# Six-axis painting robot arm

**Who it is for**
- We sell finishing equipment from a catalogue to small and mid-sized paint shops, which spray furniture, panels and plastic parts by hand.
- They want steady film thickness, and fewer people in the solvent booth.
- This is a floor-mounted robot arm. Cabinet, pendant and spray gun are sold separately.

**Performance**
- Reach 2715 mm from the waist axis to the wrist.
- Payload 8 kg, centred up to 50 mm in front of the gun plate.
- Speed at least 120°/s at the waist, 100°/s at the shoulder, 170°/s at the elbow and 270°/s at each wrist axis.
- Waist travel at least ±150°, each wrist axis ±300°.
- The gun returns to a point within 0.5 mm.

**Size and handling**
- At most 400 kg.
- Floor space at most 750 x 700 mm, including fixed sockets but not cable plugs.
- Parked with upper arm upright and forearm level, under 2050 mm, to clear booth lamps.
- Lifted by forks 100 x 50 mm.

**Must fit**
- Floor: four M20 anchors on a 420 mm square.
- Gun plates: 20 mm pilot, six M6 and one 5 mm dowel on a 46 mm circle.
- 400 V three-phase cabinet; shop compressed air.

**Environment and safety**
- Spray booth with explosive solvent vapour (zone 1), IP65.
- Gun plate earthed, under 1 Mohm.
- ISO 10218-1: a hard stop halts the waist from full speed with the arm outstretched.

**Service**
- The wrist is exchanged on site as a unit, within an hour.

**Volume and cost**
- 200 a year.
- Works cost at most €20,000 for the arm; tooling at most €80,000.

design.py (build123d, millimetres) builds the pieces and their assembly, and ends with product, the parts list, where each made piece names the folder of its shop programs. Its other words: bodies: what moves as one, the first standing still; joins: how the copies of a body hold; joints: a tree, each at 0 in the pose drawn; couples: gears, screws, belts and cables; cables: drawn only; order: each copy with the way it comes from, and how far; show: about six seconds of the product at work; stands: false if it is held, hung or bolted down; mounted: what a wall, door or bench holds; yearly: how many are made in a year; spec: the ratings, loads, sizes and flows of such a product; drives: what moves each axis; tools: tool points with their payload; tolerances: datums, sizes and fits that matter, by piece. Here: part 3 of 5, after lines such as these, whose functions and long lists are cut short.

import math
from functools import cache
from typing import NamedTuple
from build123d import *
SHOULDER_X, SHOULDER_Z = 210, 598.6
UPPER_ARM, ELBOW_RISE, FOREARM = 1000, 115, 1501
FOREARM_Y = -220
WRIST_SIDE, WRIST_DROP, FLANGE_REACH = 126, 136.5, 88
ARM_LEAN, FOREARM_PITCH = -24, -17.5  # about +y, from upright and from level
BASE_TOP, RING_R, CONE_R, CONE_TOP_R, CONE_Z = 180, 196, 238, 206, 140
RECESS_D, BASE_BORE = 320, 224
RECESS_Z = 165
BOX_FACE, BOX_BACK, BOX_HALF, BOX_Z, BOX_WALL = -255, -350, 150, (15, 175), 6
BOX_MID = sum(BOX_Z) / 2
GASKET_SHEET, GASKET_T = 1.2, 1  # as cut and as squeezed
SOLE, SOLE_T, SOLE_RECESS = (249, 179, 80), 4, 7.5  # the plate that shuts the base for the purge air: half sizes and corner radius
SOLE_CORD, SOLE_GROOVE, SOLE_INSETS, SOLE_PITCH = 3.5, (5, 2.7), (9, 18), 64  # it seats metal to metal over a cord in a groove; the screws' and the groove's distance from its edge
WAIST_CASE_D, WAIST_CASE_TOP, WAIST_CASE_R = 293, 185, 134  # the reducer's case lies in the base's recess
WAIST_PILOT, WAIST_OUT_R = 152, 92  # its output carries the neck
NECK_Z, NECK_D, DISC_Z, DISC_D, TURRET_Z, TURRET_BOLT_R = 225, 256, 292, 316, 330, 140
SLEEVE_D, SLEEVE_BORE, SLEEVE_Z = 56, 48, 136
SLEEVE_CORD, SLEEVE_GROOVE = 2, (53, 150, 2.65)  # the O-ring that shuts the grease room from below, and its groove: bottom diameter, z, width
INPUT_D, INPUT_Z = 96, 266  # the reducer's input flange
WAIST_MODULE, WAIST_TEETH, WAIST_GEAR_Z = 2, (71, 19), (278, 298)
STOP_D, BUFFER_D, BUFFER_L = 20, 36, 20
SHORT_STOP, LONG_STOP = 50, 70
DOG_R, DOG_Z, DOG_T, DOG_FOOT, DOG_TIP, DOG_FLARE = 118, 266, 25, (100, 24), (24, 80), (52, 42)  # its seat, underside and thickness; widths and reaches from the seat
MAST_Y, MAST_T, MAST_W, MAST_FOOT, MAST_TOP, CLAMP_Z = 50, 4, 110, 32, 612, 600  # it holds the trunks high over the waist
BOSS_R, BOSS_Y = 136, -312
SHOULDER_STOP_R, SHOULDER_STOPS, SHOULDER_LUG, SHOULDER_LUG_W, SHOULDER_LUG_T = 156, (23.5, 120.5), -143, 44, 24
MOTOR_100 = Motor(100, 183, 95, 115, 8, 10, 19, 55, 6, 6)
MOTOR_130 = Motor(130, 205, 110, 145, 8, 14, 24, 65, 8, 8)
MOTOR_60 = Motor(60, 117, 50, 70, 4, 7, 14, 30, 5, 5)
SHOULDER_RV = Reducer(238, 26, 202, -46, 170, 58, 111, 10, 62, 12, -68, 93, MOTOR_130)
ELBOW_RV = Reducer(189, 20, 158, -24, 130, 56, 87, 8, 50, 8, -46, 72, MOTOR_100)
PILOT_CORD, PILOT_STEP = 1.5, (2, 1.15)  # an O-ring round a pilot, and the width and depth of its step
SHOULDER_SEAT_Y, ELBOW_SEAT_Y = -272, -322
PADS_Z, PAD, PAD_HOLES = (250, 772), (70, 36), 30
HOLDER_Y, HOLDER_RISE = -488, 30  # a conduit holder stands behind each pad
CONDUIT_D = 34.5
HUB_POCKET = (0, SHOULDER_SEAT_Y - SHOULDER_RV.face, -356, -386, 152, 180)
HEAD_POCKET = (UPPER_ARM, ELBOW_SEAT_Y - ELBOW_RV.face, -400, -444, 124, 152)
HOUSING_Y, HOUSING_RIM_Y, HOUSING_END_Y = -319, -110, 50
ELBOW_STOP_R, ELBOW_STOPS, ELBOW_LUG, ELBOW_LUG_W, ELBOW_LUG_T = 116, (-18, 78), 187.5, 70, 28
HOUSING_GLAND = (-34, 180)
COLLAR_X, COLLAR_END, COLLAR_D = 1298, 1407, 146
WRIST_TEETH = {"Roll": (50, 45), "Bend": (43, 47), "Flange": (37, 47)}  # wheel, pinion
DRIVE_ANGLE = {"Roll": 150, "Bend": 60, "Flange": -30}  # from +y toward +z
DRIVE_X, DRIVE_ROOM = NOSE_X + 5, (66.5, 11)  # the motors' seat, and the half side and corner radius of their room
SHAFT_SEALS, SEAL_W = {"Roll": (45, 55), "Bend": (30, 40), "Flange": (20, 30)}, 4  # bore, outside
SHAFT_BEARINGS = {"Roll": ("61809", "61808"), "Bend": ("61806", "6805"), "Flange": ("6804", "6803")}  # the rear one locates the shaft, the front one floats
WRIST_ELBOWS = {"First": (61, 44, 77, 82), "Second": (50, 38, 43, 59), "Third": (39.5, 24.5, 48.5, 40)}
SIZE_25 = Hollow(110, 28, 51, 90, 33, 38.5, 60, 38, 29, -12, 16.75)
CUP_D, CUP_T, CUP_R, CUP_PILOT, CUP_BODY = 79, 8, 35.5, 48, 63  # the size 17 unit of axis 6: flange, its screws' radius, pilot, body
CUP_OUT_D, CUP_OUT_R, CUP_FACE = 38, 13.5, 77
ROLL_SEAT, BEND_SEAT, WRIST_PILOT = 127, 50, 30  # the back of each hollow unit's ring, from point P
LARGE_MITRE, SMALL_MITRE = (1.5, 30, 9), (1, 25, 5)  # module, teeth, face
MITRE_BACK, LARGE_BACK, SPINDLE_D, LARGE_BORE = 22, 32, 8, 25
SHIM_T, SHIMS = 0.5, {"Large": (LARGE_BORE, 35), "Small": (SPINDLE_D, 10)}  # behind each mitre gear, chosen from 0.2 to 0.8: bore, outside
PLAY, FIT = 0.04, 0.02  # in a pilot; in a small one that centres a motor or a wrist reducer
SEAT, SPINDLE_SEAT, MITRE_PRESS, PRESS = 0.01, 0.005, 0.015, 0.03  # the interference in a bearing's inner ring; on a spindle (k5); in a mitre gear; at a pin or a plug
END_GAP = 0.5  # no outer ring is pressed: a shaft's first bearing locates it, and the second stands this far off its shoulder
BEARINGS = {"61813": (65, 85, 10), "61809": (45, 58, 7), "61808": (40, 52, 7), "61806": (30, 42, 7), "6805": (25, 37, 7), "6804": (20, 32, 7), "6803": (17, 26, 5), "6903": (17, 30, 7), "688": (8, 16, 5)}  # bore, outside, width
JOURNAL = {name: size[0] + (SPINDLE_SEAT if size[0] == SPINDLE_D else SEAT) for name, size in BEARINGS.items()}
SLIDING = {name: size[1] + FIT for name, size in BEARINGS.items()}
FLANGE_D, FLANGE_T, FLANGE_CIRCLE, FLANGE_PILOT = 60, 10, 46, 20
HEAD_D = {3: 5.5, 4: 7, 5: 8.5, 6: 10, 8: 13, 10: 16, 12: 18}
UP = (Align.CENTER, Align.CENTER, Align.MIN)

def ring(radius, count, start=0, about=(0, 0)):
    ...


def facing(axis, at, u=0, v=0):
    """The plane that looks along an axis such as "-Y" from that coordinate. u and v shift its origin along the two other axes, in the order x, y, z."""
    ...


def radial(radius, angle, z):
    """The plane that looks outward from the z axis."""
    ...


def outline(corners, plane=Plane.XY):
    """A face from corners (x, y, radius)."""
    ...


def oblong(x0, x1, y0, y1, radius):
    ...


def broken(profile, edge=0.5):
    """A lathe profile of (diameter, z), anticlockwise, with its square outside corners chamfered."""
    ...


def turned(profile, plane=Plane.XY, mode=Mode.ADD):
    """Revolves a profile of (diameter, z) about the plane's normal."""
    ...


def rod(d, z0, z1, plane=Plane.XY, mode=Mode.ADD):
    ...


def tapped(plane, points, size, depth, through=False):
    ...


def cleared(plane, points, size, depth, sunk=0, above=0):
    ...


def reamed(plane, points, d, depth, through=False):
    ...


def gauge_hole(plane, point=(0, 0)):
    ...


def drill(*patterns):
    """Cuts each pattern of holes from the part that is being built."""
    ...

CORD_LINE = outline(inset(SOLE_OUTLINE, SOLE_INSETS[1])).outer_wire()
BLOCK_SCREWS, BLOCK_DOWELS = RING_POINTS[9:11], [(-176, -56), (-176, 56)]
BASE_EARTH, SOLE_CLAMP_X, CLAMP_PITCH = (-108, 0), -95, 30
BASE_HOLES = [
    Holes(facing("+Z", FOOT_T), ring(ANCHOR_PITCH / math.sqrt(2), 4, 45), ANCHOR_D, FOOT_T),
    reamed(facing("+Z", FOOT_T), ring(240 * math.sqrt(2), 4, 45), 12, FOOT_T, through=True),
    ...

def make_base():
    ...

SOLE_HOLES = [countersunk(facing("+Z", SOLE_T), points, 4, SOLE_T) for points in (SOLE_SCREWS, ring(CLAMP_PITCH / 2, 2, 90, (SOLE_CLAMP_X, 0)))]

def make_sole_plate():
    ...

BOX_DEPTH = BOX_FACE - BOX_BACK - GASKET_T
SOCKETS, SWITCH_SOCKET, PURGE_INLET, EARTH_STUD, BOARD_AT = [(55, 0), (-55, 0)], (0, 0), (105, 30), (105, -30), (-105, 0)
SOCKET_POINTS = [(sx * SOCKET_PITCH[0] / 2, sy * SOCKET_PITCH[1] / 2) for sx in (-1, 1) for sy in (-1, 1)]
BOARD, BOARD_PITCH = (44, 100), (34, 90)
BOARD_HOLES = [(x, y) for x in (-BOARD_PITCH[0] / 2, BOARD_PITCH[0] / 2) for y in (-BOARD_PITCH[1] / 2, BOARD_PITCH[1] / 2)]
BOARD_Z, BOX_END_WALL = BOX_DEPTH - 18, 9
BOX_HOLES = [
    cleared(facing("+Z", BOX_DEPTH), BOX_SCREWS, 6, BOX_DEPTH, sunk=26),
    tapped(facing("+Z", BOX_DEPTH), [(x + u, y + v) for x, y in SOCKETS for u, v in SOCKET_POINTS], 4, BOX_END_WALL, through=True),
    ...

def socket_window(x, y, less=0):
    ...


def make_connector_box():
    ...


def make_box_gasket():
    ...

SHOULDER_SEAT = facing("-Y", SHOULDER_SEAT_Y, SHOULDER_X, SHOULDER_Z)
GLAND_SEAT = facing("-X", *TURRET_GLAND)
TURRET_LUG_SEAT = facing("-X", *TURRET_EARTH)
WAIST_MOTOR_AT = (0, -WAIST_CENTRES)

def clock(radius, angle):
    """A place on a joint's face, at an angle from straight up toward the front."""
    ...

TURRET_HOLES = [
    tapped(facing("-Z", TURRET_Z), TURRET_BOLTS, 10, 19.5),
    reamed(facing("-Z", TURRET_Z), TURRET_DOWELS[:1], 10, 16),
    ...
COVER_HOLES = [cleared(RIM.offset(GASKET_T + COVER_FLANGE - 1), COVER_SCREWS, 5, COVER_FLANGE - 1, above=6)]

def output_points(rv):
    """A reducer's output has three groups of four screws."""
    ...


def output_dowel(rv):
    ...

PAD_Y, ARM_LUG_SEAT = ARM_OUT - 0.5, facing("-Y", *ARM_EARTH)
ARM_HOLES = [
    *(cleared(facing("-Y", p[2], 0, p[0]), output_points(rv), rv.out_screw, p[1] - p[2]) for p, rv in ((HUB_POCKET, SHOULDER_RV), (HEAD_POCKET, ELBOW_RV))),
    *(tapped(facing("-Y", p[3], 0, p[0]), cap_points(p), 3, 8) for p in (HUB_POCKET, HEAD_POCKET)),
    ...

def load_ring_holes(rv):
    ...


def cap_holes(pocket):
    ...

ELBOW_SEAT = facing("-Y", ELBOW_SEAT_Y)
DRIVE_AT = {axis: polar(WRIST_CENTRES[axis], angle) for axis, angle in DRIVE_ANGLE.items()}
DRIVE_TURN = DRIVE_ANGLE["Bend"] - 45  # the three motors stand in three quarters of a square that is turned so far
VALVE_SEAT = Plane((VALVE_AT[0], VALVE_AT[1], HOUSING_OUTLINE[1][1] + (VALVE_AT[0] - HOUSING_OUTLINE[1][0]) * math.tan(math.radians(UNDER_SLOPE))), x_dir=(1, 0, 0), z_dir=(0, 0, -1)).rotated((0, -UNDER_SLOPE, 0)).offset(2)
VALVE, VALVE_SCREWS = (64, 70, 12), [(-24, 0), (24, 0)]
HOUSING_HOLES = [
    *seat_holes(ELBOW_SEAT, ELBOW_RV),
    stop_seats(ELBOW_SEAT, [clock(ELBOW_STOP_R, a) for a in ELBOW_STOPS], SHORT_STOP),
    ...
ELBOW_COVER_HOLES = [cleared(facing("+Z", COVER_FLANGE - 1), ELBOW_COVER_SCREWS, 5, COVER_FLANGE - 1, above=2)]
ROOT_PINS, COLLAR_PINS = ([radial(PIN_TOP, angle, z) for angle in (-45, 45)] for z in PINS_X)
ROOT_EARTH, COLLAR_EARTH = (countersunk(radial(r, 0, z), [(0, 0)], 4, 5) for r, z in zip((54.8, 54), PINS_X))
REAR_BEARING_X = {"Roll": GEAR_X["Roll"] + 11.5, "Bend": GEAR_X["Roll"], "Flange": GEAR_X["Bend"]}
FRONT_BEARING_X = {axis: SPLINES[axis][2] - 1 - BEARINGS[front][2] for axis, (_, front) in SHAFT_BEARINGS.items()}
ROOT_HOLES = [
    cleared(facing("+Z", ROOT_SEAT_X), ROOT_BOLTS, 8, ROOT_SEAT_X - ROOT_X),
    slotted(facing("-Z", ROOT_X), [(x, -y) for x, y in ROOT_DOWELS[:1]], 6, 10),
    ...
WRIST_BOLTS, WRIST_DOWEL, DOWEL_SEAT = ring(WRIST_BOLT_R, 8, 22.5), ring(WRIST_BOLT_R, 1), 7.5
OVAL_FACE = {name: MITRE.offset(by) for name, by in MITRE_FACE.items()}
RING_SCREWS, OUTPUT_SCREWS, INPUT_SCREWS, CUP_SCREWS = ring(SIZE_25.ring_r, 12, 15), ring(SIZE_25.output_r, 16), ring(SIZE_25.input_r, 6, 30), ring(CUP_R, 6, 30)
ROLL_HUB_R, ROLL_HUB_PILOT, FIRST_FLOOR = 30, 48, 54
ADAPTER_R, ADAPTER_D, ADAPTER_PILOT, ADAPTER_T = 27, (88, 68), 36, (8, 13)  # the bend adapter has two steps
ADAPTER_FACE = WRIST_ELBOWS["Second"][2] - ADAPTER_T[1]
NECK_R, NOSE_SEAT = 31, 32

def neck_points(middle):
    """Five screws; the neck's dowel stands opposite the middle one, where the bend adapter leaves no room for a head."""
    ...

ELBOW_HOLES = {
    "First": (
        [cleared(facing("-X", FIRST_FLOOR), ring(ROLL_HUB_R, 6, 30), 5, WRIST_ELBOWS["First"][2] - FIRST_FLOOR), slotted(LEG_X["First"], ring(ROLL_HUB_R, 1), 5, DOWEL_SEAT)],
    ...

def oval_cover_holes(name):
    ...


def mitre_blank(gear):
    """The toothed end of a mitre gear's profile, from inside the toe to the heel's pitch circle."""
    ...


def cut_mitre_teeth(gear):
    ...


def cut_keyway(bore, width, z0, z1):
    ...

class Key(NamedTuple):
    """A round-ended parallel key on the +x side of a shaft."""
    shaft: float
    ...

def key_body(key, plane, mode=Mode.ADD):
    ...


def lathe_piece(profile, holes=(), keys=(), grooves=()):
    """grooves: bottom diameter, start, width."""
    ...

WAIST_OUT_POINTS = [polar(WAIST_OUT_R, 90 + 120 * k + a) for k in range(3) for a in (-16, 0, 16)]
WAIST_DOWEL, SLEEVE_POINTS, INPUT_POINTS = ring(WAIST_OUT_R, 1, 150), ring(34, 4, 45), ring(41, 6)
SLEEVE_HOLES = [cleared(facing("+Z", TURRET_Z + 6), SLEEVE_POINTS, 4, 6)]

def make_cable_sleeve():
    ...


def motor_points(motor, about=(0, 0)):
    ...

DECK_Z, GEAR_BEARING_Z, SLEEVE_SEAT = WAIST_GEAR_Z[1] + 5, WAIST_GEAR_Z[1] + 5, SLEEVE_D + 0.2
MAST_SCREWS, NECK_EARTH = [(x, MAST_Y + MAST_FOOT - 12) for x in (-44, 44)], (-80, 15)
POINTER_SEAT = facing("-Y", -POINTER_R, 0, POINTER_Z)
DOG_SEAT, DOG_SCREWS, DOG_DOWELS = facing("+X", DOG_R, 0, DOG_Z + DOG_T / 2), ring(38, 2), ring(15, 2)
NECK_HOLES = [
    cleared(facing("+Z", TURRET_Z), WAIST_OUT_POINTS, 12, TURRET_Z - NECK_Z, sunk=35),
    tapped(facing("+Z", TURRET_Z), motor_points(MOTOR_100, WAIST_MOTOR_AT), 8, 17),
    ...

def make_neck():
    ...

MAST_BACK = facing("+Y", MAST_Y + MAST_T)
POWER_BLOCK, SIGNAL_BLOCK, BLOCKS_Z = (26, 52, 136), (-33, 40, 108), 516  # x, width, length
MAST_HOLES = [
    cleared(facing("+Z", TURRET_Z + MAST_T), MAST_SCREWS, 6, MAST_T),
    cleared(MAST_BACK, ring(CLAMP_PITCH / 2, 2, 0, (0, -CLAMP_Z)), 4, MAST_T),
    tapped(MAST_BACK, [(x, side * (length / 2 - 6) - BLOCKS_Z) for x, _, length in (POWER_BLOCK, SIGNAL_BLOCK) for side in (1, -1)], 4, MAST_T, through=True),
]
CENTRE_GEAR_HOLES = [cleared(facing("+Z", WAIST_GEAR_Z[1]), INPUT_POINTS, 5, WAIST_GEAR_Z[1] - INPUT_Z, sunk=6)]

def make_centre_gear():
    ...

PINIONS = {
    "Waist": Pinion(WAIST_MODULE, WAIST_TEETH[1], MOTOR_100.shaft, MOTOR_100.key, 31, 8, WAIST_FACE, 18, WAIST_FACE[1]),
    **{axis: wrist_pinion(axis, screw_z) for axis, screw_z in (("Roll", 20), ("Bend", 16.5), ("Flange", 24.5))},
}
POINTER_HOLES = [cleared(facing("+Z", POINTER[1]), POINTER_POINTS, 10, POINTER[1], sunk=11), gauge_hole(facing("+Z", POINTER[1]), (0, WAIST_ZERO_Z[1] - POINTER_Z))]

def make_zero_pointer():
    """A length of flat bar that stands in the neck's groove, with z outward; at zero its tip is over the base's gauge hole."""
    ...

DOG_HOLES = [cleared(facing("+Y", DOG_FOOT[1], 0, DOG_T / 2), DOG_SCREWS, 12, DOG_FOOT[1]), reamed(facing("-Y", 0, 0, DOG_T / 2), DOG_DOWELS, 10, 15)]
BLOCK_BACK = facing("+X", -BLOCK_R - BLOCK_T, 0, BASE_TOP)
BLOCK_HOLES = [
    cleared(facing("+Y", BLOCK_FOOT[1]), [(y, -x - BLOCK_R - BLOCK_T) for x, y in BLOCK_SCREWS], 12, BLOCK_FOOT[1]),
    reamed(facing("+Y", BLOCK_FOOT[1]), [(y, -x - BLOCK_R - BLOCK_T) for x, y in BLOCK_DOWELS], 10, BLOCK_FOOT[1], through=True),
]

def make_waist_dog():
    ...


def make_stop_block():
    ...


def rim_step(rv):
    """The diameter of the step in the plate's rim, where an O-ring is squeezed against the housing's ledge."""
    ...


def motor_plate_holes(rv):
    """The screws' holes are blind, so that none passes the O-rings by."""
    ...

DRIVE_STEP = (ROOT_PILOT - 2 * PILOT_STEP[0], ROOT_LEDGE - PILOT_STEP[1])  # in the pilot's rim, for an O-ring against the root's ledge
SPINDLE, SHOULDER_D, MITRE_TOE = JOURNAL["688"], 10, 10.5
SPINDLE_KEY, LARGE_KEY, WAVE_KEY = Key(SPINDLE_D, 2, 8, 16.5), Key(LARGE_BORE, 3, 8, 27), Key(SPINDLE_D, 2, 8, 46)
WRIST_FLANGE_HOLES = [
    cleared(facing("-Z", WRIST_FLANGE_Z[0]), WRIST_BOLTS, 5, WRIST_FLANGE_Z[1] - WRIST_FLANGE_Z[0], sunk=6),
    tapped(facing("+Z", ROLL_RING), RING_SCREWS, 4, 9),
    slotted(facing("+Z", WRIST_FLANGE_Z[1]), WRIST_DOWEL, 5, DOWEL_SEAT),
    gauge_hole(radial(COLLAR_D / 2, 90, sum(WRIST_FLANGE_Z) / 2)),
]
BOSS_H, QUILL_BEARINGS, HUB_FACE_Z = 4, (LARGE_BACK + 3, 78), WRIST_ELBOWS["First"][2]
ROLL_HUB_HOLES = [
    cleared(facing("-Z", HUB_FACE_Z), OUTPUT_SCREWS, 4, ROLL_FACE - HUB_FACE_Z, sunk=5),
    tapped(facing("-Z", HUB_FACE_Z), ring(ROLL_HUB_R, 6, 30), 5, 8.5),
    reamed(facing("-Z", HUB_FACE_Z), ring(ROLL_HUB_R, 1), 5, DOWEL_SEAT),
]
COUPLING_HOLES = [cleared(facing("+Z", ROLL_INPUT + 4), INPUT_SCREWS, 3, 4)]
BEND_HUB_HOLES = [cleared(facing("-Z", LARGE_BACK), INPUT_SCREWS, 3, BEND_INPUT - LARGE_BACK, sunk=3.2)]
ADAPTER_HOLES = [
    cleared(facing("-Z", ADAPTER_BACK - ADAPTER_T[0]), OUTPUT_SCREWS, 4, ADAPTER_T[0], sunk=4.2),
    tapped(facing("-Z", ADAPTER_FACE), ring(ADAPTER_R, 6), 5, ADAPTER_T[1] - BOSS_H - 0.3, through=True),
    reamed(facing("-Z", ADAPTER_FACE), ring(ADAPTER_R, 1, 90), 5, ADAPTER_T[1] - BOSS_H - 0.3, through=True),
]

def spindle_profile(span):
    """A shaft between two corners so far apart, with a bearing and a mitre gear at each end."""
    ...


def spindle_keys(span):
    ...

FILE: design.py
def make_cross_shaft():
    return lathe_piece(spindle_profile(WRIST_SIDE), keys=spindle_keys(WRIST_SIDE))


def make_drop_shaft():
    return lathe_piece(spindle_profile(WRIST_DROP), keys=spindle_keys(WRIST_DROP))


WRIST_NECK_Z = (WRIST_ELBOWS["Second"][3], WRIST_DROP - WRIST_ELBOWS["Third"][2])
DROP_END, NECK_PILOT = WRIST_DROP - MITRE_BACK, WRIST_PILOT - FIT
WRIST_NECK = broken([(SLIDING["688"], MITRE_BACK), (NECK_PILOT, MITRE_BACK), (NECK_PILOT, WRIST_NECK_Z[0]), (78, WRIST_NECK_Z[0]), (78, WRIST_NECK_Z[1] - 3), (72, WRIST_NECK_Z[1]), (NECK_PILOT, WRIST_NECK_Z[1]), (NECK_PILOT, DROP_END), (SLIDING["688"], DROP_END), (SLIDING["688"], DROP_END - 5 - END_GAP), (14, DROP_END - 5 - END_GAP), (14, MITRE_BACK + 5), (SLIDING["688"], MITRE_BACK + 5)], 0.4)
WRIST_NECK_HOLES = [cleared(facing("+Z", WRIST_NECK_Z[1]), neck_points(-90), 5, WRIST_NECK_Z[1] - WRIST_NECK_Z[0]), *(reamed(facing(way, z), ring(NECK_R, 1, angle), 5, DOWEL_SEAT) for way, z, angle in zip(("-Z", "+Z"), WRIST_NECK_Z, (-90, 90)))]


def make_wrist_neck():
    return lathe_piece(WRIST_NECK, WRIST_NECK_HOLES)


# Axis 6: the nose is a bearing cartridge in the third elbow. Its shaft turns the wave generator of a cup unit, whose output carries the tool flange.
CUP_SEAT, FLANGE_BACK, NOSE_SHAFT_END = WRIST_ELBOWS["Third"][3], FLANGE_REACH - FLANGE_T, 52
NOSE_BEARINGS = (MITRE_BACK, CUP_SEAT - 7.5)
NOSE_FACE = NOSE_BEARINGS[1] + 5
WRIST_NOSE = broken([(SLIDING["688"], MITRE_BACK), (24, MITRE_BACK), (24, NOSE_SEAT), (CUP_PILOT + PRESS, NOSE_SEAT), (CUP_PILOT + PRESS, NOSE_FACE), (SLIDING["688"], NOSE_FACE), (SLIDING["688"], NOSE_BEARINGS[1] - END_GAP), (14, NOSE_BEARINGS[1] - END_GAP), (14, MITRE_BACK + 5), (SLIDING["688"], MITRE_BACK + 5)], 0.4)
NOSE_SHAFT = broken([(0, MITRE_TOE), (SPINDLE, MITRE_TOE), (SPINDLE, MITRE_BACK + 5), (SHOULDER_D, MITRE_BACK + 5), (SHOULDER_D, NOSE_BEARINGS[1]), (SPINDLE, NOSE_BEARINGS[1]), (SPINDLE, NOSE_FACE + 1), (SPINDLE_D - FIT, NOSE_FACE + 2), (SPINDLE_D - FIT, NOSE_SHAFT_END), (0, NOSE_SHAFT_END)], 0.3)
NOSE_SHAFT_HOLE = tapped(facing("+Z", NOSE_SHAFT_END), [(0, 0)], 3, 7)


def make_wrist_nose():
    return lathe_piece(WRIST_NOSE)


def make_nose_shaft():
    return lathe_piece(NOSE_SHAFT, [NOSE_SHAFT_HOLE], [SPINDLE_KEY, WAVE_KEY])


# The tool face: six M6 on a circle of 46, a dowel hole 5 H7 and a pilot 20 h6. The pilot is a pressed cap that covers the flange's own screws.
# It is pressed in, with under 2 kN, by a bridge that is screwed to two of the M6 holes, so that the reducer's bearing takes none of the force.
PILOT_CAP_D, PILOT_CAP_Z, CUP_OUT_POINTS = 37.5, FLANGE_REACH - 2, ring(CUP_OUT_R, 6, 30)
TOOL_FLANGE = broken([(0, CUP_FACE), (CUP_OUT_D, CUP_FACE), (CUP_OUT_D, CUP_FACE - 2.5), (40, CUP_FACE - 2.5), (40, FLANGE_BACK), (FLANGE_D, FLANGE_BACK), (FLANGE_D, FLANGE_REACH), (PILOT_CAP_D, FLANGE_REACH), (PILOT_CAP_D, PILOT_CAP_Z), (0, PILOT_CAP_Z)], 0.3)
FLANGE_HOLES = [
    tapped(facing("+Z", FLANGE_REACH), ring(FLANGE_CIRCLE / 2, 6), 6, FLANGE_T, through=True),
    reamed(facing("+Z", FLANGE_REACH), ring(FLANGE_CIRCLE / 2, 1, 90), 5, 6),
    cleared(facing("+Z", PILOT_CAP_Z), CUP_OUT_POINTS, 5, PILOT_CAP_Z - CUP_FACE, sunk=5.2),
    gauge_hole(radial(FLANGE_D / 2, -30, FLANGE_REACH - FLANGE_T / 2)),
]
PILOT_CAP = broken([(0, PILOT_CAP_Z), (PILOT_CAP_D + PRESS, PILOT_CAP_Z), (PILOT_CAP_D + PRESS, FLANGE_REACH), (FLANGE_PILOT, FLANGE_REACH), (FLANGE_PILOT, FLANGE_REACH + 1), (0, FLANGE_REACH + 1)], 0.3)
PILOT_CAP_HOLE = tapped(facing("+Z", FLANGE_REACH + 1), [(0, 0)], 4, 3, through=True)  # to jack it out by


def make_tool_flange():
    return lathe_piece(TOOL_FLANGE, FLANGE_HOLES)


def make_pilot_cap():
    return lathe_piece(PILOT_CAP, [PILOT_CAP_HOLE])


BOARD_T, CELL_PEGS = 1.6, [(-6, -9.25), (6, 37.25)]


def make_battery_board():
    with BuildPart() as board:
        with BuildSketch():
            Rectangle(*BOARD)
            with Locations(*BOARD_HOLES):
                Circle(1.6, mode=Mode.SUBTRACT)
            with Locations(*CELL_PEGS):
                Circle(1.32, mode=Mode.SUBTRACT)
        extrude(amount=BOARD_T)
    return board.part


# ================================================================ bought units, with their insides
GAP = 0.1  # between the fixed and the moving part of a unit

def plug_seats(motor):
    """The tops of a motor's power plug and encoder plug: on its side, or on the back of the smallest."""
    if motor == MOTOR_60:
        return [facing("-Z", -motor.length - 14, x, 0) for x in (-11, 11)]
    return [facing("+Y", 0.5 * motor.frame + 14, 0, -share * motor.length) for share in (0.5, 0.76)]


def rotor_profile(motor, grow=0):
    """Shaft, magnets, brake disc and encoder disc."""
    f, n = motor.frame, motor.length
    steps = [(motor.shaft, 0), (0.5 * f, -0.14 * n), (motor.shaft, -0.56 * n), (0.6 * f, -0.68 * n), (motor.shaft, -0.71 * n), (0.4 * f, -0.9 * n), (0, -0.92 * n)]
    side = [(0, motor.stub), (motor.shaft + grow, motor.stub)]
    for (wide, _), (following, z) in zip(steps, steps[1:]):
        z += grow if following > wide else -grow
        side += [(wide + grow, z), (following and following + grow, z)]
    return side[::-1]


def motor_stator(motor):
    half, length = motor.frame / 2, motor.length

    def square(reach):
        cut = reach * math.sqrt(2) - half
        return [(x, y, 0) for x, y in ((half, -cut), (half, cut), (cut, half), (-cut, half), (-half, cut), (-half, -cut), (-cut, -half), (cut, -half))]

    with BuildPart() as stator:
        extrude(outline(square(motor.circle / 2 + 0.6 * motor.screw + 3)), -motor.flange)
        extrude(outline(square(motor.circle / 2 - HEAD_D[motor.screw] / 2 - 1)), -0.84 * length)
        rod(0.72 * motor.frame, -length, -0.8 * length)
        rod(motor.pilot, 0, 3)
        for seat in plug_seats(motor):
            rod(0.22 * motor.frame, -16, 0, seat)
        turned(rotor_profile(motor, GAP), mode=Mode.SUBTRACT)
        drill(motor_holes(motor))
    return stator.part


def motor_holes(motor):
    return cleared(facing("-Z", -motor.flange), motor_points(motor), motor.screw, motor.flange)


def shaft_hole(motor):
    return tapped(facing("+Z", motor.stub), [(0, 0)], motor.end_screw, 2.4 * motor.end_screw)


def motor_rotor(motor):
    key = Key(motor.shaft, motor.key, motor.stub - 14, motor.stub / 2 + 4)
    with BuildPart() as rotor:
        turned(rotor_profile(motor))
        key_body(key, key.seat)
        drill(shaft_hole(motor))
    return rotor.part


def reducer_bearing(rv, grow):
    """The output's outline inside the case."""
    return [(rv.output - 14 + grow, rv.back), (rv.output - 14 + grow, rv.back + 8 - grow), (rv.output + 10 + grow, rv.back + 8 - grow), (rv.output + 10 + grow, rv.flange - 6 + grow), (rv.output - PLAY + grow, rv.flange - 6 + grow)]


def reducer_case_holes(rv):
    return cleared(facing("+Z", rv.flange), ring(rv.case_r, 12, 15), rv.case_screw, rv.flange)


def reducer_output_holes(rv):
    return tapped(facing("+Z", rv.face), output_points(rv), rv.out_screw, 2 * rv.out_screw)


def reducer_case(rv):
    return lathe_piece([(rv.pilot - PLAY, rv.back), (rv.pilot - PLAY, 0), (rv.case, 0), (rv.case, rv.flange), (rv.output - PLAY + GAP, rv.flange), *reducer_bearing(rv, GAP)[::-1]], [reducer_case_holes(rv)])


def reducer_output(rv):
    return lathe_piece([(40 + GAP, rv.back), *reducer_bearing(rv, 0), (rv.output - PLAY, rv.face - 1), (rv.output - 2, rv.face), (0, rv.face), (0, rv.face - 20), (40 + GAP, rv.face - 20)], [reducer_output_holes(rv), reamed(facing("+Z", rv.face), output_dowel(rv), 10, 14)])


INPUT_WEB = 10  # an input gear is drawn against its motor's shaft by a screw through this web


def input_screw(rv):
    end = rv.plate_z + rv.motor.stub
    return cleared(facing("+Z", end + INPUT_WEB), [(0, 0)], rv.motor.end_screw, INPUT_WEB, above=rv.face - end)


def reducer_input(rv):
    start, end = rv.plate_z + 8, rv.plate_z + rv.motor.stub
    with BuildPart() as gear:
        turned([(rv.motor.shaft, start), (40, start), (40, rv.face - 20 - GAP), (0, rv.face - 20 - GAP), (0, end), (rv.motor.shaft, end)])
        cut_keyway(rv.motor.shaft, rv.motor.key, start, end)
        drill(input_screw(rv))
    return gear.part


WAIST_CASE_HOLES = cleared(facing("+Z", WAIST_CASE_TOP), ring(WAIST_CASE_R, 12, 15), 12, WAIST_CASE_TOP - RECESS_Z)
WAIST_OUTPUT_HOLES = tapped(facing("+Z", NECK_Z), WAIST_OUT_POINTS, 12, 24)
WAIST_INPUT_HOLES = tapped(facing("+Z", INPUT_Z), INPUT_POINTS, 5, 12, through=True)


def race(d, ridge, z0, z1, low, high, grow=0):
    """A turning part's outside from z0 to z1, with the ridge that holds it; grown, it is the bore round it."""
    return [(d + grow, z0), (d + grow, low - grow), (ridge + grow, low - grow), (ridge + grow, high + grow), (d + grow, high + grow), (d + grow, z1)]


def waist_reducer_case():
    pilot, top = BASE_BORE - PLAY, NECK_Z - 13
    return lathe_piece([(pilot, CONE_Z), (pilot, RECESS_Z), (WAIST_CASE_D, RECESS_Z), (WAIST_CASE_D, WAIST_CASE_TOP), (230, WAIST_CASE_TOP), (230, top), *race(204, 214, CONE_Z, top, 152, 195, GAP)[::-1]], [WAIST_CASE_HOLES])


def waist_reducer_output():
    under, pilot = NECK_Z - 12, WAIST_PILOT - PLAY
    outside = [*race(204, 214, CONE_Z, under, 152, 195), (222, under), (222, NECK_Z), (pilot, NECK_Z), (pilot, NECK_Z + 8)]
    inside = [*race(72, 90, 185 - GAP, NECK_Z + 8, 195, 220, GAP)[::-1], (SLEEVE_SEAT + 2, 185 - GAP), (SLEEVE_SEAT, 182), (SLEEVE_SEAT, CONE_Z)]
    return lathe_piece(outside + inside, [WAIST_OUTPUT_HOLES, reamed(facing("+Z", NECK_Z), WAIST_DOWEL, 10, 14)])


def waist_reducer_input():
    return lathe_piece([(60, 185), *race(72, 90, 185, INPUT_Z - 12, 195, 220), (INPUT_D, INPUT_Z - 12), (INPUT_D, INPUT_Z), (60, INPUT_Z)], [WAIST_INPUT_HOLES])


HOLLOW_RING_HOLES = cleared(facing("+Z", SIZE_25.ring_t), RING_SCREWS, 4, SIZE_25.ring_t)
HOLLOW_OUTPUT_HOLES = tapped(facing("+Z", SIZE_25.face), OUTPUT_SCREWS, 4, 10)
HOLLOW_INPUT_HOLES = tapped(facing("-Z", SIZE_25.back), INPUT_SCREWS, 3, 8.5)


def hollow_case():
    u = SIZE_25
    outside = [(u.boss - FIT, -6), (u.boss - FIT, 0), (u.ring - FIT, 0), (u.ring - FIT, u.ring_t)]
    return lathe_piece([*outside, *race(u.output, u.output + 4, 8 - GAP, u.ring_t, 12, 22, GAP)[::-1], (u.shaft + GAP, 8 - GAP), (u.shaft + GAP, -6)], [HOLLOW_RING_HOLES])


def hollow_output():
    u, top = SIZE_25, SIZE_25.face + BOSS_H
    return lathe_piece([*race(u.output, u.output + 4, 8, u.face, 12, 22), (u.boss - FIT, u.face), (u.boss - FIT, top), *race(u.shaft, 60, 8, top, 12, 22, GAP)[::-1]], [HOLLOW_OUTPUT_HOLES])


def hollow_input():
    u, top = SIZE_25, SIZE_25.face + BOSS_H - 1
    return lathe_piece([(u.bore, u.back), *race(u.shaft, 60, u.back, top, 12, 22), (u.bore, top)], [HOLLOW_INPUT_HOLES])


CUP_HOLES = cleared(facing("+Z", CUP_SEAT + CUP_T), CUP_SCREWS, 4, CUP_T)
CUP_OUTPUT_HOLES = tapped(facing("+Z", CUP_FACE), CUP_OUT_POINTS, 5, 10)
WAVE_SCREW = cleared(facing("+Z", NOSE_SHAFT_END + 4), [(0, 0)], 3, 4)


def cup_case():
    top = CUP_FACE - 4
    outside = [(CUP_PILOT - FIT, CUP_SEAT - 2), (CUP_PILOT - FIT, CUP_SEAT), (CUP_D, CUP_SEAT), (CUP_D, CUP_SEAT + CUP_T), (CUP_BODY, CUP_SEAT + CUP_T), (CUP_BODY, top)]
    return lathe_piece([*outside, *race(44, 54, CUP_SEAT - 2, top, 60, 68, GAP)[::-1]], [CUP_HOLES])


def cup_output():
    top = CUP_FACE - 4
    outside = [*race(44, 54, CUP_SEAT, top, 60, 68), (CUP_OUT_D - FIT, top), (CUP_OUT_D - FIT, CUP_FACE)]
    return lathe_piece([*outside, (10, CUP_FACE), (10, 61), (40 + GAP, 61), (40 + GAP, CUP_SEAT)], [CUP_OUTPUT_HOLES])


def cup_input():
    start, top = CUP_SEAT + 1, NOSE_SHAFT_END + 4
    with BuildPart() as generator:
        turned([(SPINDLE_D, start), (40, start), (40, start + 8), (18, start + 8), (18, top), (0, top), (0, NOSE_SHAFT_END), (SPINDLE_D, NOSE_SHAFT_END)])
        cut_keyway(SPINDLE_D, WAVE_KEY.width, start, NOSE_SHAFT_END)
        drill(WAVE_SCREW)
    return generator.part


MITRES = {"Large": (LARGE_MITRE, LARGE_KEY, 34, LARGE_BACK - SHIM_T), "Small": (SMALL_MITRE, SPINDLE_KEY, 16, MITRE_BACK - SHIM_T)}  # teeth, key, hub, mounting distance
MITRE_BORES = {"Large": (LARGE_BORE, "JS6"), "Small": (JOURNAL["688"] - MITRE_PRESS, "N6")}  # the bearings pass over a small gear's seat, so its interference is in its bore


@cache
def left_mitre_gear(size):
    gear, key, hub, back = MITRES[size]
    blank, pitch, bore = mitre_blank(gear), gear[0] * gear[1], MITRE_BORES[size][0]
    heel = (pitch - 4 * gear[0], pitch / 2 + 2 * gear[0])
    with BuildPart() as wheel:
        turned([(bore, blank[0][1]), *blank, heel, (hub, heel[1]), (hub, back - 0.5), (key.shaft + 2.5, back - 0.5), (key.shaft + 2.5, back), (bore, back)])
        cut_mitre_teeth(gear)
        cut_keyway(key.shaft, key.width, 0, back)
    return wheel.part


def right_mitre_gear(size):
    left = left_mitre_gear(size)
    with BuildPart() as wheel:
        mirror(left, Plane.XZ)
    return wheel.part


def mitre_shim(size):
    (bore, outside), back = SHIMS[size], MITRES[size][3]
    return lathe_piece([(bore + GAP, back), (outside, back), (outside, back + SHIM_T), (bore + GAP, back + SHIM_T)])


def shaft_seal(axis):
    """It is open toward the oil. Lip and rubber case are drawn into shaft and seat, on which they press."""
    (d, case), back = SHAFT_SEALS[axis], SEAL_W - 1.2
    return lathe_piece([(case + 0.2, 0), (case + 0.2, SEAL_W - 0.5), (case - 0.6, SEAL_W), (d + 1.6, SEAL_W), (d - 0.3, 1.3), (d + 1, 0.5), (d + 2.6, 0.8), (d + 3.6, back), (case - 3, back), (case - 3, 0)])


@cache
def bearing_ring(name, outer):
    bore, outside, width = BEARINGS[name]
    split_d = bore + 0.32 * (outside - bore)
    race = [(split_d, 0), (split_d, 0.3 * width), (split_d + 0.3 * width, 0.3 * width), (split_d + 0.3 * width, 0.7 * width), (split_d, 0.7 * width), (split_d, width)]
    if outer:
        race = [(d + GAP, z + math.copysign(GAP / 2, z - width / 2) * (0 < z < width)) for d, z in race]
        return lathe_piece([(outside - 1, 0), (outside, 0.5), (outside, width - 0.5), (outside - 1, width), *race[::-1]])
    return lathe_piece([(bore + 1, 0), *race, (bore + 1, width), (bore, width - 0.5), (bore, 0.5)])


def o_ring(bore, cord):
    with BuildPart() as seal:
        Torus((bore + cord) / 2, cord / 2)
    return seal.part


def sole_cord():
    with BuildPart() as cord:
        with BuildSketch(Plane(CORD_LINE @ 0, z_dir=CORD_LINE % 0)):
            Circle(SOLE_CORD / 2)
        sweep(path=CORD_LINE)
    return cord.part


def bush(bore, outside, length):
    return lathe_piece(broken([(bore, 0), (outside, 0), (outside, length), (bore, length)]))


def stop_pin(length):
    """It stands out by the buffer's length, and has a thread to pull it by."""
    return lathe_piece(broken([(0, BUFFER_L - length), (STOP_D, BUFFER_L - length), (STOP_D, BUFFER_L), (10, BUFFER_L), (10, BUFFER_L - 18), (0, BUFFER_L - 18)], 1))


def dowel(d, length):
    return lathe_piece(broken([(0, 0), (d, 0), (d, length), (0, length)], d / 10))


def circlip(bore, outside, thick, gap=2):
    with BuildPart() as clip:
        turned([(bore, 0), (outside, 0), (outside, thick), (bore, thick)])
        Box(outside, gap, thick, align=(Align.MIN, Align.CENTER, Align.MIN), mode=Mode.SUBTRACT)
    return clip.part


def earth_nut():
    with BuildPart() as nut:
        with BuildSketch():
            RegularPolygon(5, 6, major_radius=False)
            Circle(3, mode=Mode.SUBTRACT)
        extrude(amount=5.2)
    return nut.part


def fitting(thread, length, bore, body, height):
    """A socket, gland or air fitting that screws into a wall."""
    with BuildPart() as part:
        with BuildSketch():
            RegularPolygon(thread / 2 + 4, 6, major_radius=False)
        extrude(amount=7)
        turned(broken([(0, -length), (thread, -length), (thread, 0), (body, 0), (body, height), (0, height)], 1))
        if bore:
            rod(bore, -length, height, mode=Mode.SUBTRACT)
    return part.part


SOCKET_HOLES, SOCKET_DEPTH = cleared(facing("+Z", 5), SOCKET_POINTS, 4, 5), 22


def bulkhead_socket():
    with BuildPart() as socket:
        extrude(outline(oblong(-21.5, 21.5, -70, 70, 5)), 5)
        extrude(outline(oblong(-21.5, 21.5, -60, 60, 8)), 27)
        extrude(outline(socket_window(0, 0, 0.5)), -SOCKET_DEPTH)
        drill(SOCKET_HOLES)
    return socket.part


GLAND_D, GLAND_BORE, GLAND_RISE, GLAND_L = 42, 27, 28, 45


def conduit_gland():
    """Its bore sweeps round to an outlet along x, so that the conduit needs no tight bend and the upper arm passes over it."""
    outlet = facing("+X", 0, 0, GLAND_RISE)
    with BuildPart() as gland:
        add(fitting(32, 14, 0, GLAND_D - 3, 10))
        turned(broken([(0, 7), (GLAND_D, 7), (GLAND_D, GLAND_RISE + 22), (0, GLAND_RISE + 22)], 5))
        turned(broken([(0, 0), (GLAND_D - 2, 0), (GLAND_D - 2, GLAND_L), (0, GLAND_L)], 1), outlet)
        rod(GLAND_BORE, -14, 0, mode=Mode.SUBTRACT)
        revolve(Face(Wire.make_circle(GLAND_BORE / 2)), Axis((GLAND_RISE, 0, 0), (0, 1, 0)), 90, mode=Mode.SUBTRACT)
        rod(GLAND_BORE, GLAND_RISE, GLAND_L, outlet, Mode.SUBTRACT)
    return gland.part


HOLDER_HOLES = tapped(facing("-Z", 0), ring(PAD_HOLES / 2, 2), 5, 11)


def conduit_holder():
    section = facing("-Y", 12)
    with BuildPart() as holder:
        extrude(outline([(-23, 0, 0), (23, 0, 0), (23, HOLDER_RISE + 23, 22), (-23, HOLDER_RISE + 23, 22)], section), 24)
        rod(CONDUIT_D + 0.3, 0, 24, facing("-Y", 12, 0, HOLDER_RISE), Mode.SUBTRACT)
        drill(HOLDER_HOLES)
    return holder.part


# The power trunk, the signal trunk and the pressure switch's cable: diameter, and place in a clamp across and over its foot
TRUNKS = [(22, 6.5, MAST_Y - 6.5), (16, -8.5, MAST_Y + 8.5), (5, -9.5, MAST_Y - 9.5)]
CLAMP_HOLES = tapped(facing("-Z", 0), ring(CLAMP_PITCH / 2, 2), 4, 13)


def trunk_clamp():
    with BuildPart() as clamp:
        extrude(outline([(-23, 0, 0), (23, 0, 0), (23, MAST_Y + 23, 8), (-23, MAST_Y + 23, 8)], facing("-Y", 10)), 20)
        for d, x, z in TRUNKS:
            rod(d + 0.2, 0, 20, facing("-Y", 10, x, z), Mode.SUBTRACT)
        drill(CLAMP_HOLES)
    return clamp.part


TERMINAL_H = 45


def terminal_holes(block):
    return cleared(facing("+Z", 6), ring(block[2] / 2 - 6, 2, 90), 4, 6)


def terminal_block(block):
    _, width, length = block
    with BuildPart() as rail:
        Box(width, length, 6, align=UP)
        Box(width, length - 24, TERMINAL_H, align=UP)
        drill(terminal_holes(block))
    return rail.part


VALVE_HOLES = cleared(facing("+Z", VALVE[2]), VALVE_SCREWS, 5, VALVE[2])


def purge_valve():
    with BuildPart() as valve:
        extrude(outline(oblong(-VALVE[0] / 2, VALVE[0] / 2, -VALVE[1] / 2, VALVE[1] / 2, 5)), VALVE[2])
        with GridLocations(0, 13, 1, 5):
            Box(34, 8, VALVE[2] + 10, align=UP)
        drill(VALVE_HOLES)
    return valve.part


HEX_KEY = {3: 2.5, 4: 3, 5: 4, 6: 5, 8: 6, 10: 8, 12: 10}


@cache
def screw(standard, d, length):
    shank = [(0, -length), (d - 1, -length), (d, 0.5 - length)]
    head, top, key = {
        "ISO4762": ([(d, 0), (HEAD_D[d], 0), (HEAD_D[d], 0.9 * d), (HEAD_D[d] - 0.2 * d, d)], d, HEX_KEY[d]),
        "ISO10642": ([(d, -0.62 * d), (2.24 * d, 0)], 0, 0.63 * d),
        "ISO4026": ([(d, 0)], 0, d / 2),
    }[standard]
    with BuildPart() as part:
        turned([*shank, *head, (0, top)])
        with BuildSketch(facing("+Z", top)):
            RegularPolygon(key / 2, 6, major_radius=False)
        extrude(amount=-0.5 * d, mode=Mode.SUBTRACT)
    return part.part


# ================================================================ where the links stand
def frame(origin, x, z):
    return Plane(origin, x_dir=x, z_dir=z).location


def meshed(angle, wheel, pinion):
    """How far a pinion is turned that stands at this angle from its wheel's first tooth."""
    return angle + 180 + (angle * wheel + 180) % 360 / pinion


ARM = Pos(SHOULDER_X, 0, SHOULDER_Z) * Rot(0, ARM_LEAN, 0)
HOUSING = ARM * Pos(0, 0, UPPER_ARM) * Rot(0, FOREARM_PITCH - ARM_LEAN, 0)
TUBE = HOUSING * frame((0, FOREARM_Y, ELBOW_RISE), (0, 1, 0), (1, 0, 0))
POINT_P = HOUSING * Pos(FOREARM, FOREARM_Y, ELBOW_RISE)
ELBOW = {
    "First": POINT_P * frame((0, 0, 0), (-1, 0, 0), (0, 0, -1)),
    "Second": POINT_P * frame((0, WRIST_SIDE, 0), (0, -1, 0), (1, 0, 0)),
    "Third": POINT_P * frame((0, WRIST_SIDE, -WRIST_DROP), (0, 0, 1), (0, 1, 0)),
}
# Each leg of the wrist, with z pointing away from the corner where its mitre gears meet
BACK = POINT_P * frame((0, 0, 0), (0, 1, 0), (-1, 0, 0))
SIDE = POINT_P * frame((0, 0, 0), (1, 0, 0), (0, 1, 0))
SIDE_BACK = POINT_P * frame((0, WRIST_SIDE, 0), (1, 0, 0), (0, -1, 0))
DOWN = POINT_P * frame((0, WRIST_SIDE, 0), (1, 0, 0), (0, 0, -1))
DOWN_BACK = POINT_P * frame((0, WRIST_SIDE, -WRIST_DROP), (1, 0, 0), (0, 0, 1))
FORWARD = POINT_P * frame((0, WRIST_SIDE, -WRIST_DROP), (0, 1, 0), (1, 0, 0))
BOX = facing("-X", BOX_FACE - GASKET_T, 0, BOX_MID).location
HOUSING_RIM = HOUSING * facing("+Y", HOUSING_RIM_Y).location
SHOULDER = SHOULDER_SEAT.location
SHOULDER_OUT = ARM * facing("-Y", SHOULDER_SEAT_Y).location
ELBOW_CASE = HOUSING * ELBOW_SEAT.location
ELBOW_OUT = ARM * facing("-Y", ELBOW_SEAT_Y, 0, UPPER_ARM).location
CAPS = [ARM * facing("-Y", p[3], 0, p[0]).location for p in (HUB_POCKET, HEAD_POCKET)]
LOAD_RINGS = [ARM * facing("-Y", p[2], 0, p[0]).location for p in (HUB_POCKET, HEAD_POCKET)]
HOLDERS = [ARM * facing("+Y", HOLDER_Y, 0, z).location for z in PADS_Z]
OVALS = {name: place * OVAL_FACE[name].location for name, place in ELBOW.items()}
FLIP = Rot(180, 0, 0)
# Motors are turned so that their plugs have room; pinions and mitre gears so that their teeth mesh.
WAIST_SHAFT = Pos(*WAIST_MOTOR_AT, TURRET_Z) * FLIP
DRIVES = {axis: TUBE * Pos(*point, DRIVE_X) for axis, point in DRIVE_AT.items()}
MOTORS = {
    "Waist": (MOTOR_100, WAIST_SHAFT * Rot(0, 0, 90)),
    "Shoulder": (MOTOR_130, SHOULDER * Pos(0, 0, SHOULDER_RV.plate_z) * Rot(0, 0, 90)),
    "Elbow": (MOTOR_100, ELBOW_CASE * Pos(0, 0, ELBOW_RV.plate_z) * Rot(0, 0, 90)),
    **{axis: (MOTOR_60, place * Rot(0, 0, DRIVE_TURN)) for axis, place in DRIVES.items()},
}
MOTOR_AT = {axis: place for axis, (_, place) in MOTORS.items()}
PINION_AT = {"Waist": WAIST_SHAFT * Rot(0, 0, -meshed(-90, *WAIST_TEETH)), **{axis: place * Rot(0, 0, meshed(DRIVE_ANGLE[axis], *WRIST_TEETH[axis])) for axis, place in DRIVES.items()}}
SHOULDER_IN, ELBOW_IN = SHOULDER * Rot(0, 0, 90), ELBOW_CASE * Rot(0, 0, 90)
BEND_IN, DROP, NOSE_IN = SIDE * Rot(0, 0, 180 / LARGE_MITRE[1]), DOWN * Rot(0, 0, 180), FORWARD * Rot(0, 0, 90)
LARGE_GEARS, SMALL_GEARS = [BACK, BEND_IN], [BACK, SIDE, SIDE_BACK, DROP, DOWN_BACK * Rot(0, 0, 180), NOSE_IN]
ROLL_UNIT, BEND_UNIT = BACK * Pos(0, 0, ROLL_SEAT) * FLIP, SIDE * Pos(0, 0, BEND_SEAT)
BEARING_AT = {
    "61813": [Pos(0, 0, GEAR_BEARING_Z)],
    **{name: [TUBE * Pos(0, 0, x[axis])] for axis, names in SHAFT_BEARINGS.items() for name, x in zip(names, (REAR_BEARING_X, FRONT_BEARING_X))},
    "6903": [BACK * Pos(0, 0, z) for z in QUILL_BEARINGS],
    "688": [BACK * Pos(0, 0, MITRE_BACK + 5), *(leg * Pos(0, 0, MITRE_BACK) for leg in SMALL_GEARS), FORWARD * Pos(0, 0, NOSE_BEARINGS[1])],
}
BUFFERS = [
    *(facing("-Y", BOSS_Y, SHOULDER_X, SHOULDER_Z).location * Pos(*clock(SHOULDER_STOP_R, a)) for a in SHOULDER_STOPS),
    *(ELBOW_CASE * Pos(*clock(ELBOW_STOP_R, a)) for a in ELBOW_STOPS),
]
LARGE_DOWEL, SMALL_DOWEL = (10, 28), (5, 14)
STOP_DOWEL = (LARGE_DOWEL[0] + SEAT, LARGE_DOWEL[1])  # m6, tight in both its H7 holes
STOP_POSITION = 0.02  # of the stop block's dowel holes: both dowels bear the blow, and a new block fits as it comes
OUTPUT_DOWELS = [Pos(*WAIST_DOWEL[0], NECK_Z), *(place * Pos(*output_dowel(rv)[0], rv.face) for place, rv in ((SHOULDER_OUT, SHOULDER_RV), (ELBOW_OUT, ELBOW_RV)))]
WRIST_DOWELS = [TUBE * Pos(*WRIST_DOWEL[0], COLLAR_END), BACK * Pos(ROLL_HUB_R, 0, HUB_FACE_Z), SIDE_BACK * Pos(0, -ADAPTER_R, ADAPTER_FACE), *(DOWN * Pos(0, NECK_R, z) for z in WRIST_NECK_Z)]
FOREARM_PINS = [TUBE * plane.location for plane in ROOT_PINS + COLLAR_PINS]
DOG_AT = frame((DOG_R, 0, DOG_Z), (0, -1, 0), (0, 0, 1))
GLANDS = [GLAND_SEAT.location * Rot(0, 0, 155), HOUSING * facing("-Y", ELBOW_SEAT_Y - 8, *HOUSING_GLAND).location]
BOX_END = BOX * Pos(0, 0, BOX_DEPTH)
SOCKET_AT = [BOX_END * Pos(*point) for point in SOCKETS]
BOARD_PLACE = BOX * facing("-Z", BOARD_Z, *BOARD_AT).location
VALVE_PLACE = HOUSING * VALVE_SEAT.location
ON_GASKET, SOLE_AT = Pos(0, 0, GASKET_T), facing("-Z", SOLE_RECESS).location
CLAMPS = [frame((SOLE_CLAMP_X, 0, SOLE_RECESS), (0, 1, 0), (0, 0, 1)), facing("-Y", MAST_Y, 0, CLAMP_Z).location]
TERMINALS = [MAST_BACK.location * Pos(block[0], -BLOCKS_Z) for block in (POWER_BLOCK, SIGNAL_BLOCK)]


def dowels(size, places):
    """Each stands half in the pieces on either side of its place."""
    return copies(dowel(*size), [place * Pos(0, 0, -size[1] / 2) for place in places])


# The O-rings that a flange squeezes into a step: bore, body, and the places whose z runs into the step
PILOT_RINGS = {
    "Sleeve O-ring": (SLEEVE_D, ["turret"], [Pos(0, 0, TURRET_Z) * FLIP]),
    "Waist output O-ring": (WAIST_PILOT, ["turret"], [Pos(0, 0, NECK_Z)]),
    "Waist case O-ring": (BASE_BORE, ["base"], [Pos(0, 0, RECESS_Z) * FLIP]),
    "Shoulder case O-ring": (SHOULDER_RV.pilot, ["turret"], [SHOULDER * FLIP]),
    "Elbow case O-ring": (ELBOW_RV.pilot, ["forearm"], [ELBOW_CASE * FLIP]),
    "Shoulder O-ring": (rim_step(SHOULDER_RV), ["turret"], [MOTOR_AT["Shoulder"]]),
    "Elbow O-ring": (rim_step(ELBOW_RV), ["forearm"], [MOTOR_AT["Elbow"]]),
    "Small motor O-ring": (MOTOR_100.pilot, ["turret", "forearm"], [MOTOR_AT["Waist"], MOTOR_AT["Elbow"]]),
    "Large motor O-ring": (MOTOR_130.pilot, ["turret"], [MOTOR_AT["Shoulder"]]),
    "Wrist motor O-ring": (MOTOR_60.pilot, ["forearm"] * 3, list(DRIVES.values())),
    "Drive plate O-ring": (DRIVE_STEP[0], ["forearm"], [TUBE * Pos(0, 0, DRIVE_STEP[1])]),
}


def pilot_rings(name):
    bore, _, places = PILOT_RINGS[name]
    return copies(o_ring(bore, PILOT_CORD), [place * Pos(0, 0, PILOT_STEP[1] / 2) for place in places])


def seats(place, *patterns):
    """Where the screws of these holes bear."""
    return [place * h.plane.location * Pos(*point, -h.sunk) for h in patterns for point in h.points]


class Screws(NamedTuple):
    standard: str
    d: int
    length: float
    body: str
    places: list


CAP, FLAT, SET = "ISO4762", "ISO10642", "ISO4026"
HERE = Location()
# Cap screws are of class 12.9. Screws go in with medium thread locker, plugs with thread sealant, and metal joints that have no gasket or O-ring get flange sealant
# Tightening torques in steel and iron, and for the dog and the cases of the shoulder's and elbow's reducers: M3 2, M4 4.5, M5 9, M6 15, M8 37, M10 73, M12 128 N m.
# For all other cap screws with aluminium under the head or round the thread: M4 2.7, M5 5.5, M6 9, M8 20, M10 45, M12 60 N m. On plastics and the board: 0.5 N m.
SCREWS = {
    "Sole screw": Screws(FLAT, 4, 12, "base", seats(SOLE_AT, SOLE_HOLES[0])),
    "Sole clamp screw": Screws(FLAT, 4, 12, "base", seats(SOLE_AT, SOLE_HOLES[1])),
    "Waist case screw": Screws(CAP, 12, 40, "base", seats(HERE, WAIST_CASE_HOLES)),
    "Stop block screw": Screws(CAP, 12, 40, "base", seats(BLOCK_BACK.location, BLOCK_HOLES[0])),
    "Box screw": Screws(CAP, 6, 80, "base", seats(BOX, BOX_HOLES[0])),
    "Socket screw": Screws(CAP, 4, 12, "base", [at for place in SOCKET_AT for at in seats(place, SOCKET_HOLES)]),
    "Port plug": Screws(SET, 6, 5, "base", seats(BOX, BOX_HOLES[5]._replace(sunk=0.8))),
    "Earth screw": Screws(CAP, 6, 16, "base", [BOX_END * Pos(*EARTH_STUD)]),
    "Base earth screw": Screws(CAP, 6, 10, "base", seats(HERE, BASE_HOLES[9])),
    "Board screw": Screws(CAP, 3, 8, "base", [BOARD_PLACE * Pos(*point, BOARD_T) for point in BOARD_HOLES]),
    "Centre gear screw": Screws(CAP, 5, 35, "centre gear", seats(HERE, *CENTRE_GEAR_HOLES)),
    "Waist output screw": Screws(CAP, 12, 90, "turret", seats(HERE, NECK_HOLES[0])),
    "Sleeve screw": Screws(CAP, 4, 14, "turret", seats(HERE, *SLEEVE_HOLES)),
    "Turret screw": Screws(CAP, 10, 45, "turret", seats(HERE, NECK_HOLES[5])),
    "Dog screw": Screws(CAP, 12, 45, "turret", seats(DOG_AT, DOG_HOLES[0])),
    "Pointer screw": Screws(CAP, 10, 55, "turret", seats(POINTER_SEAT.location, POINTER_HOLES[0])),
    "Turret earth screw": Screws(CAP, 6, 10, "turret", [TURRET_LUG_SEAT.location]),
    "Waist grease plug": Screws(SET, 8, 8, "turret", seats(HERE, *NECK_HOLES[10:])),
    "Waist motor screw": Screws(CAP, 8, 25, "turret", seats(MOTOR_AT["Waist"], motor_holes(MOTOR_100))),
    "Neck earth screw": Screws(CAP, 6, 10, "turret", [Pos(*NECK_EARTH, TURRET_Z)]),

    "Mast screw": Screws(CAP, 6, 16, "turret", seats(HERE, MAST_HOLES[0])),
    "Mast clamp screw": Screws(CAP, 4, 16, "turret", seats(HERE, MAST_HOLES[1])),
    "Turret terminal screw": Screws(CAP, 4, 10, "turret", [at for place, block in zip(TERMINALS, (POWER_BLOCK, SIGNAL_BLOCK)) for at in seats(place, terminal_holes(block))]),
    "Shoulder plate screw": Screws(CAP, 5, 25, "turret", seats(HERE, TURRET_HOLES[3])),
    "Shoulder grease plug": Screws(SET, 8, 8, "turret", seats(SHOULDER, motor_plate_holes(SHOULDER_RV)[2])),
    "Shoulder case screw": Screws(CAP, 10, 50, "turret", seats(SHOULDER, reducer_case_holes(SHOULDER_RV))),
    "Shoulder motor screw": Screws(CAP, 8, 25, "turret", seats(MOTOR_AT["Shoulder"], motor_holes(MOTOR_130))),
    "Motor cover screw": Screws(CAP, 5, 16, "turret", seats(HERE, *COVER_HOLES)),
    "Shoulder input screw": Screws(CAP, 8, 25, "shoulder rotor", seats(SHOULDER_IN, input_screw(SHOULDER_RV))),
    "Shoulder output screw": Screws(CAP, 12, 50, "upper arm", seats(LOAD_RINGS[0], load_ring_holes(SHOULDER_RV))),
    "Elbow output screw": Screws(CAP, 8, 40, "upper arm", seats(LOAD_RINGS[1], load_ring_holes(ELBOW_RV))),
    "Holder screw": Screws(CAP, 5, 20, "upper arm", seats(ARM, ARM_HOLES[4])),
    "Arm earth screw": Screws(CAP, 6, 10, "upper arm", [ARM * ARM_LUG_SEAT.location]),
    "Hub cap screw": Screws(FLAT, 3, 10, "upper arm", [*seats(CAPS[0], cap_holes(HUB_POCKET)), *seats(CAPS[1], cap_holes(HEAD_POCKET))]),
    "Elbow input screw": Screws(CAP, 6, 20, "elbow rotor", seats(ELBOW_IN, input_screw(ELBOW_RV))),
    "Elbow plate screw": Screws(CAP, 5, 25, "forearm", seats(HOUSING, HOUSING_HOLES[1])),
    "Elbow grease plug": Screws(SET, 8, 8, "forearm", seats(ELBOW_CASE, motor_plate_holes(ELBOW_RV)[2])),
    "Elbow case screw": Screws(CAP, 8, 40, "forearm", seats(ELBOW_CASE, reducer_case_holes(ELBOW_RV))),
    "Elbow motor screw": Screws(CAP, 8, 20, "forearm", seats(MOTOR_AT["Elbow"], motor_holes(MOTOR_100))),
    "Housing earth screw": Screws(CAP, 6, 10, "forearm", seats(HOUSING, HOUSING_HOLES[7])),
    "Wrist motor screw": Screws(CAP, 4, 14, "forearm", [at for axis in DRIVES for at in seats(MOTOR_AT[axis], motor_holes(MOTOR_60))]),
    "Root screw": Screws(CAP, 8, 55, "forearm", seats(TUBE, ROOT_HOLES[0])),
    "Root oil plug": Screws(SET, 8, 8, "forearm", seats(TUBE, *ROOT_HOLES[2:4])),
    "Forearm earth screw": Screws(FLAT, 4, 10, "forearm", seats(TUBE, ROOT_EARTH, COLLAR_EARTH)),
    "Valve screw": Screws(CAP, 5, 20, "forearm", seats(VALVE_PLACE, VALVE_HOLES)),
    "Elbow cover screw": Screws(CAP, 5, 16, "forearm", seats(HOUSING_RIM * ON_GASKET, *ELBOW_COVER_HOLES)),
    "Wrist screw": Screws(CAP, 5, 20, "forearm", seats(BACK, WRIST_FLANGE_HOLES[0])),
    "Roll ring screw": Screws(CAP, 4, 35, "forearm", [BACK * Pos(*point, ROLL_SEAT) for point in RING_SCREWS]),
    "Coupling screw": Screws(CAP, 3, 10, "roll shaft", seats(BACK, *COUPLING_HOLES)),
    "Roll output screw": Screws(CAP, 4, 20, "first elbow", seats(BACK, ROLL_HUB_HOLES[0])),
    "Roll hub screw": Screws(CAP, 5, 30, "first elbow", seats(ELBOW["First"], ELBOW_HOLES["First"][0][0])),
    "Bend ring screw": Screws(CAP, 4, 35, "first elbow", seats(BEND_UNIT, HOLLOW_RING_HOLES)),
    "First oval screw": Screws(FLAT, 4, 12, "first elbow", seats(OVALS["First"] * ON_GASKET, oval_cover_holes("First")[0])),
    "Bend hub screw": Screws(CAP, 3, 10, "bend hub", seats(BEND_IN, *BEND_HUB_HOLES)),
    "Bend output screw": Screws(CAP, 4, 12, "second elbow", seats(SIDE_BACK, ADAPTER_HOLES[0])),
    "Adapter screw": Screws(CAP, 5, 14, "second elbow", seats(ELBOW["Second"], ELBOW_HOLES["Second"][0][0])),
    "Wrist neck screw": Screws(CAP, 5, 50, "second elbow", seats(ELBOW["Second"], ELBOW_HOLES["Second"][1][0])),
    "Nose screw": Screws(CAP, 4, 16, "second elbow", seats(NOSE_IN, CUP_HOLES)),
    "Second oval screw": Screws(FLAT, 3, 10, "second elbow", seats(OVALS["Second"] * ON_GASKET, oval_cover_holes("Second")[0])),
    "Third oval screw": Screws(FLAT, 3, 10, "second elbow", seats(OVALS["Third"] * ON_GASKET, oval_cover_holes("Third")[0])),
    "Wave generator screw": Screws(CAP, 3, 10, "nose shaft", seats(NOSE_IN, WAVE_SCREW)),
    "Tool flange screw": Screws(CAP, 5, 12, "tool flange", seats(FORWARD, FLANGE_HOLES[2])),
}
SET_SCREW_L = 5
SET_SCREWS = [PINION_AT[axis] * p.set_screw.plane.location * Pos(0, 0, SET_SCREW_L - (p.hub - p.bore) / 2) for axis, p in PINIONS.items()]


def screws(name):
    row = SCREWS[name]
    return copies(screw(*row[:3]), row.places)


def copies(piece, places):
    return [place * piece for place in places]


if __name__ == "__main__":
    assembly = Compound(children=[
        HERE * make_base(),  # Base-1
        Pos(0, 0, SOLE_RECESS + SOLE_GROOVE[1] / 2) * sole_cord(),  # Sole cord-1
        SOLE_AT * make_sole_plate(),  # Sole plate-1
        BOX * Pos(0, 0, -GASKET_T) * make_box_gasket(),  # Box gasket-1
        BOX * make_connector_box(),  # Connector box-1
        SOCKET_AT[0] * bulkhead_socket(),  # Power socket-1
        SOCKET_AT[1] * bulkhead_socket(),  # Signal socket-1
        BOX_END * Pos(*SWITCH_SOCKET) * fitting(20, 9, 0, 22, 22),  # Switch socket-1
        BOX_END * Pos(*PURGE_INLET) * fitting(20, 9, 12, 24, 24),  # Purge inlet-1
        BOX_END * Pos(*EARTH_STUD, -BOX_END_WALL) * FLIP * earth_nut(),  # Earth nut-1
        BOARD_PLACE * make_battery_board(),  # Battery board-1
        BLOCK_BACK.location * make_stop_block(),  # Stop block-1
        *dowels(STOP_DOWEL, [Pos(*point, BASE_TOP) for point in BLOCK_DOWELS]),  # Stop block dowel
        HERE * make_cable_sleeve(),  # Cable sleeve-1
        HERE * waist_reducer_output(),  # Waist reducer output-1
        HERE * waist_reducer_case(),  # Waist reducer case-1
        HERE * waist_reducer_input(),  # Waist reducer input-1
        HERE * make_centre_gear(),  # Centre gear-1
        HERE * make_neck(),  # Neck-1
        DOG_AT * make_waist_dog(),  # Waist dog-1
        *dowels(STOP_DOWEL, [DOG_SEAT.location * Pos(*point) for point in DOG_DOWELS]),  # Dog dowel
        POINTER_SEAT.location * make_zero_pointer(),  # Zero pointer-1
        *copies(stop_pin(LONG_STOP), BUFFERS[:2]),  # Long stop pin
        *copies(stop_pin(SHORT_STOP), BUFFERS[2:]),  # Short stop pin
        *copies(bush(STOP_D - 0.4, BUFFER_D, BUFFER_L), BUFFERS),  # Buffer
        Pos(0, 0, SLEEVE_GROOVE[1] + SLEEVE_GROOVE[2] / 2) * o_ring(SLEEVE_GROOVE[0], SLEEVE_CORD),  # Sleeve foot O-ring-1
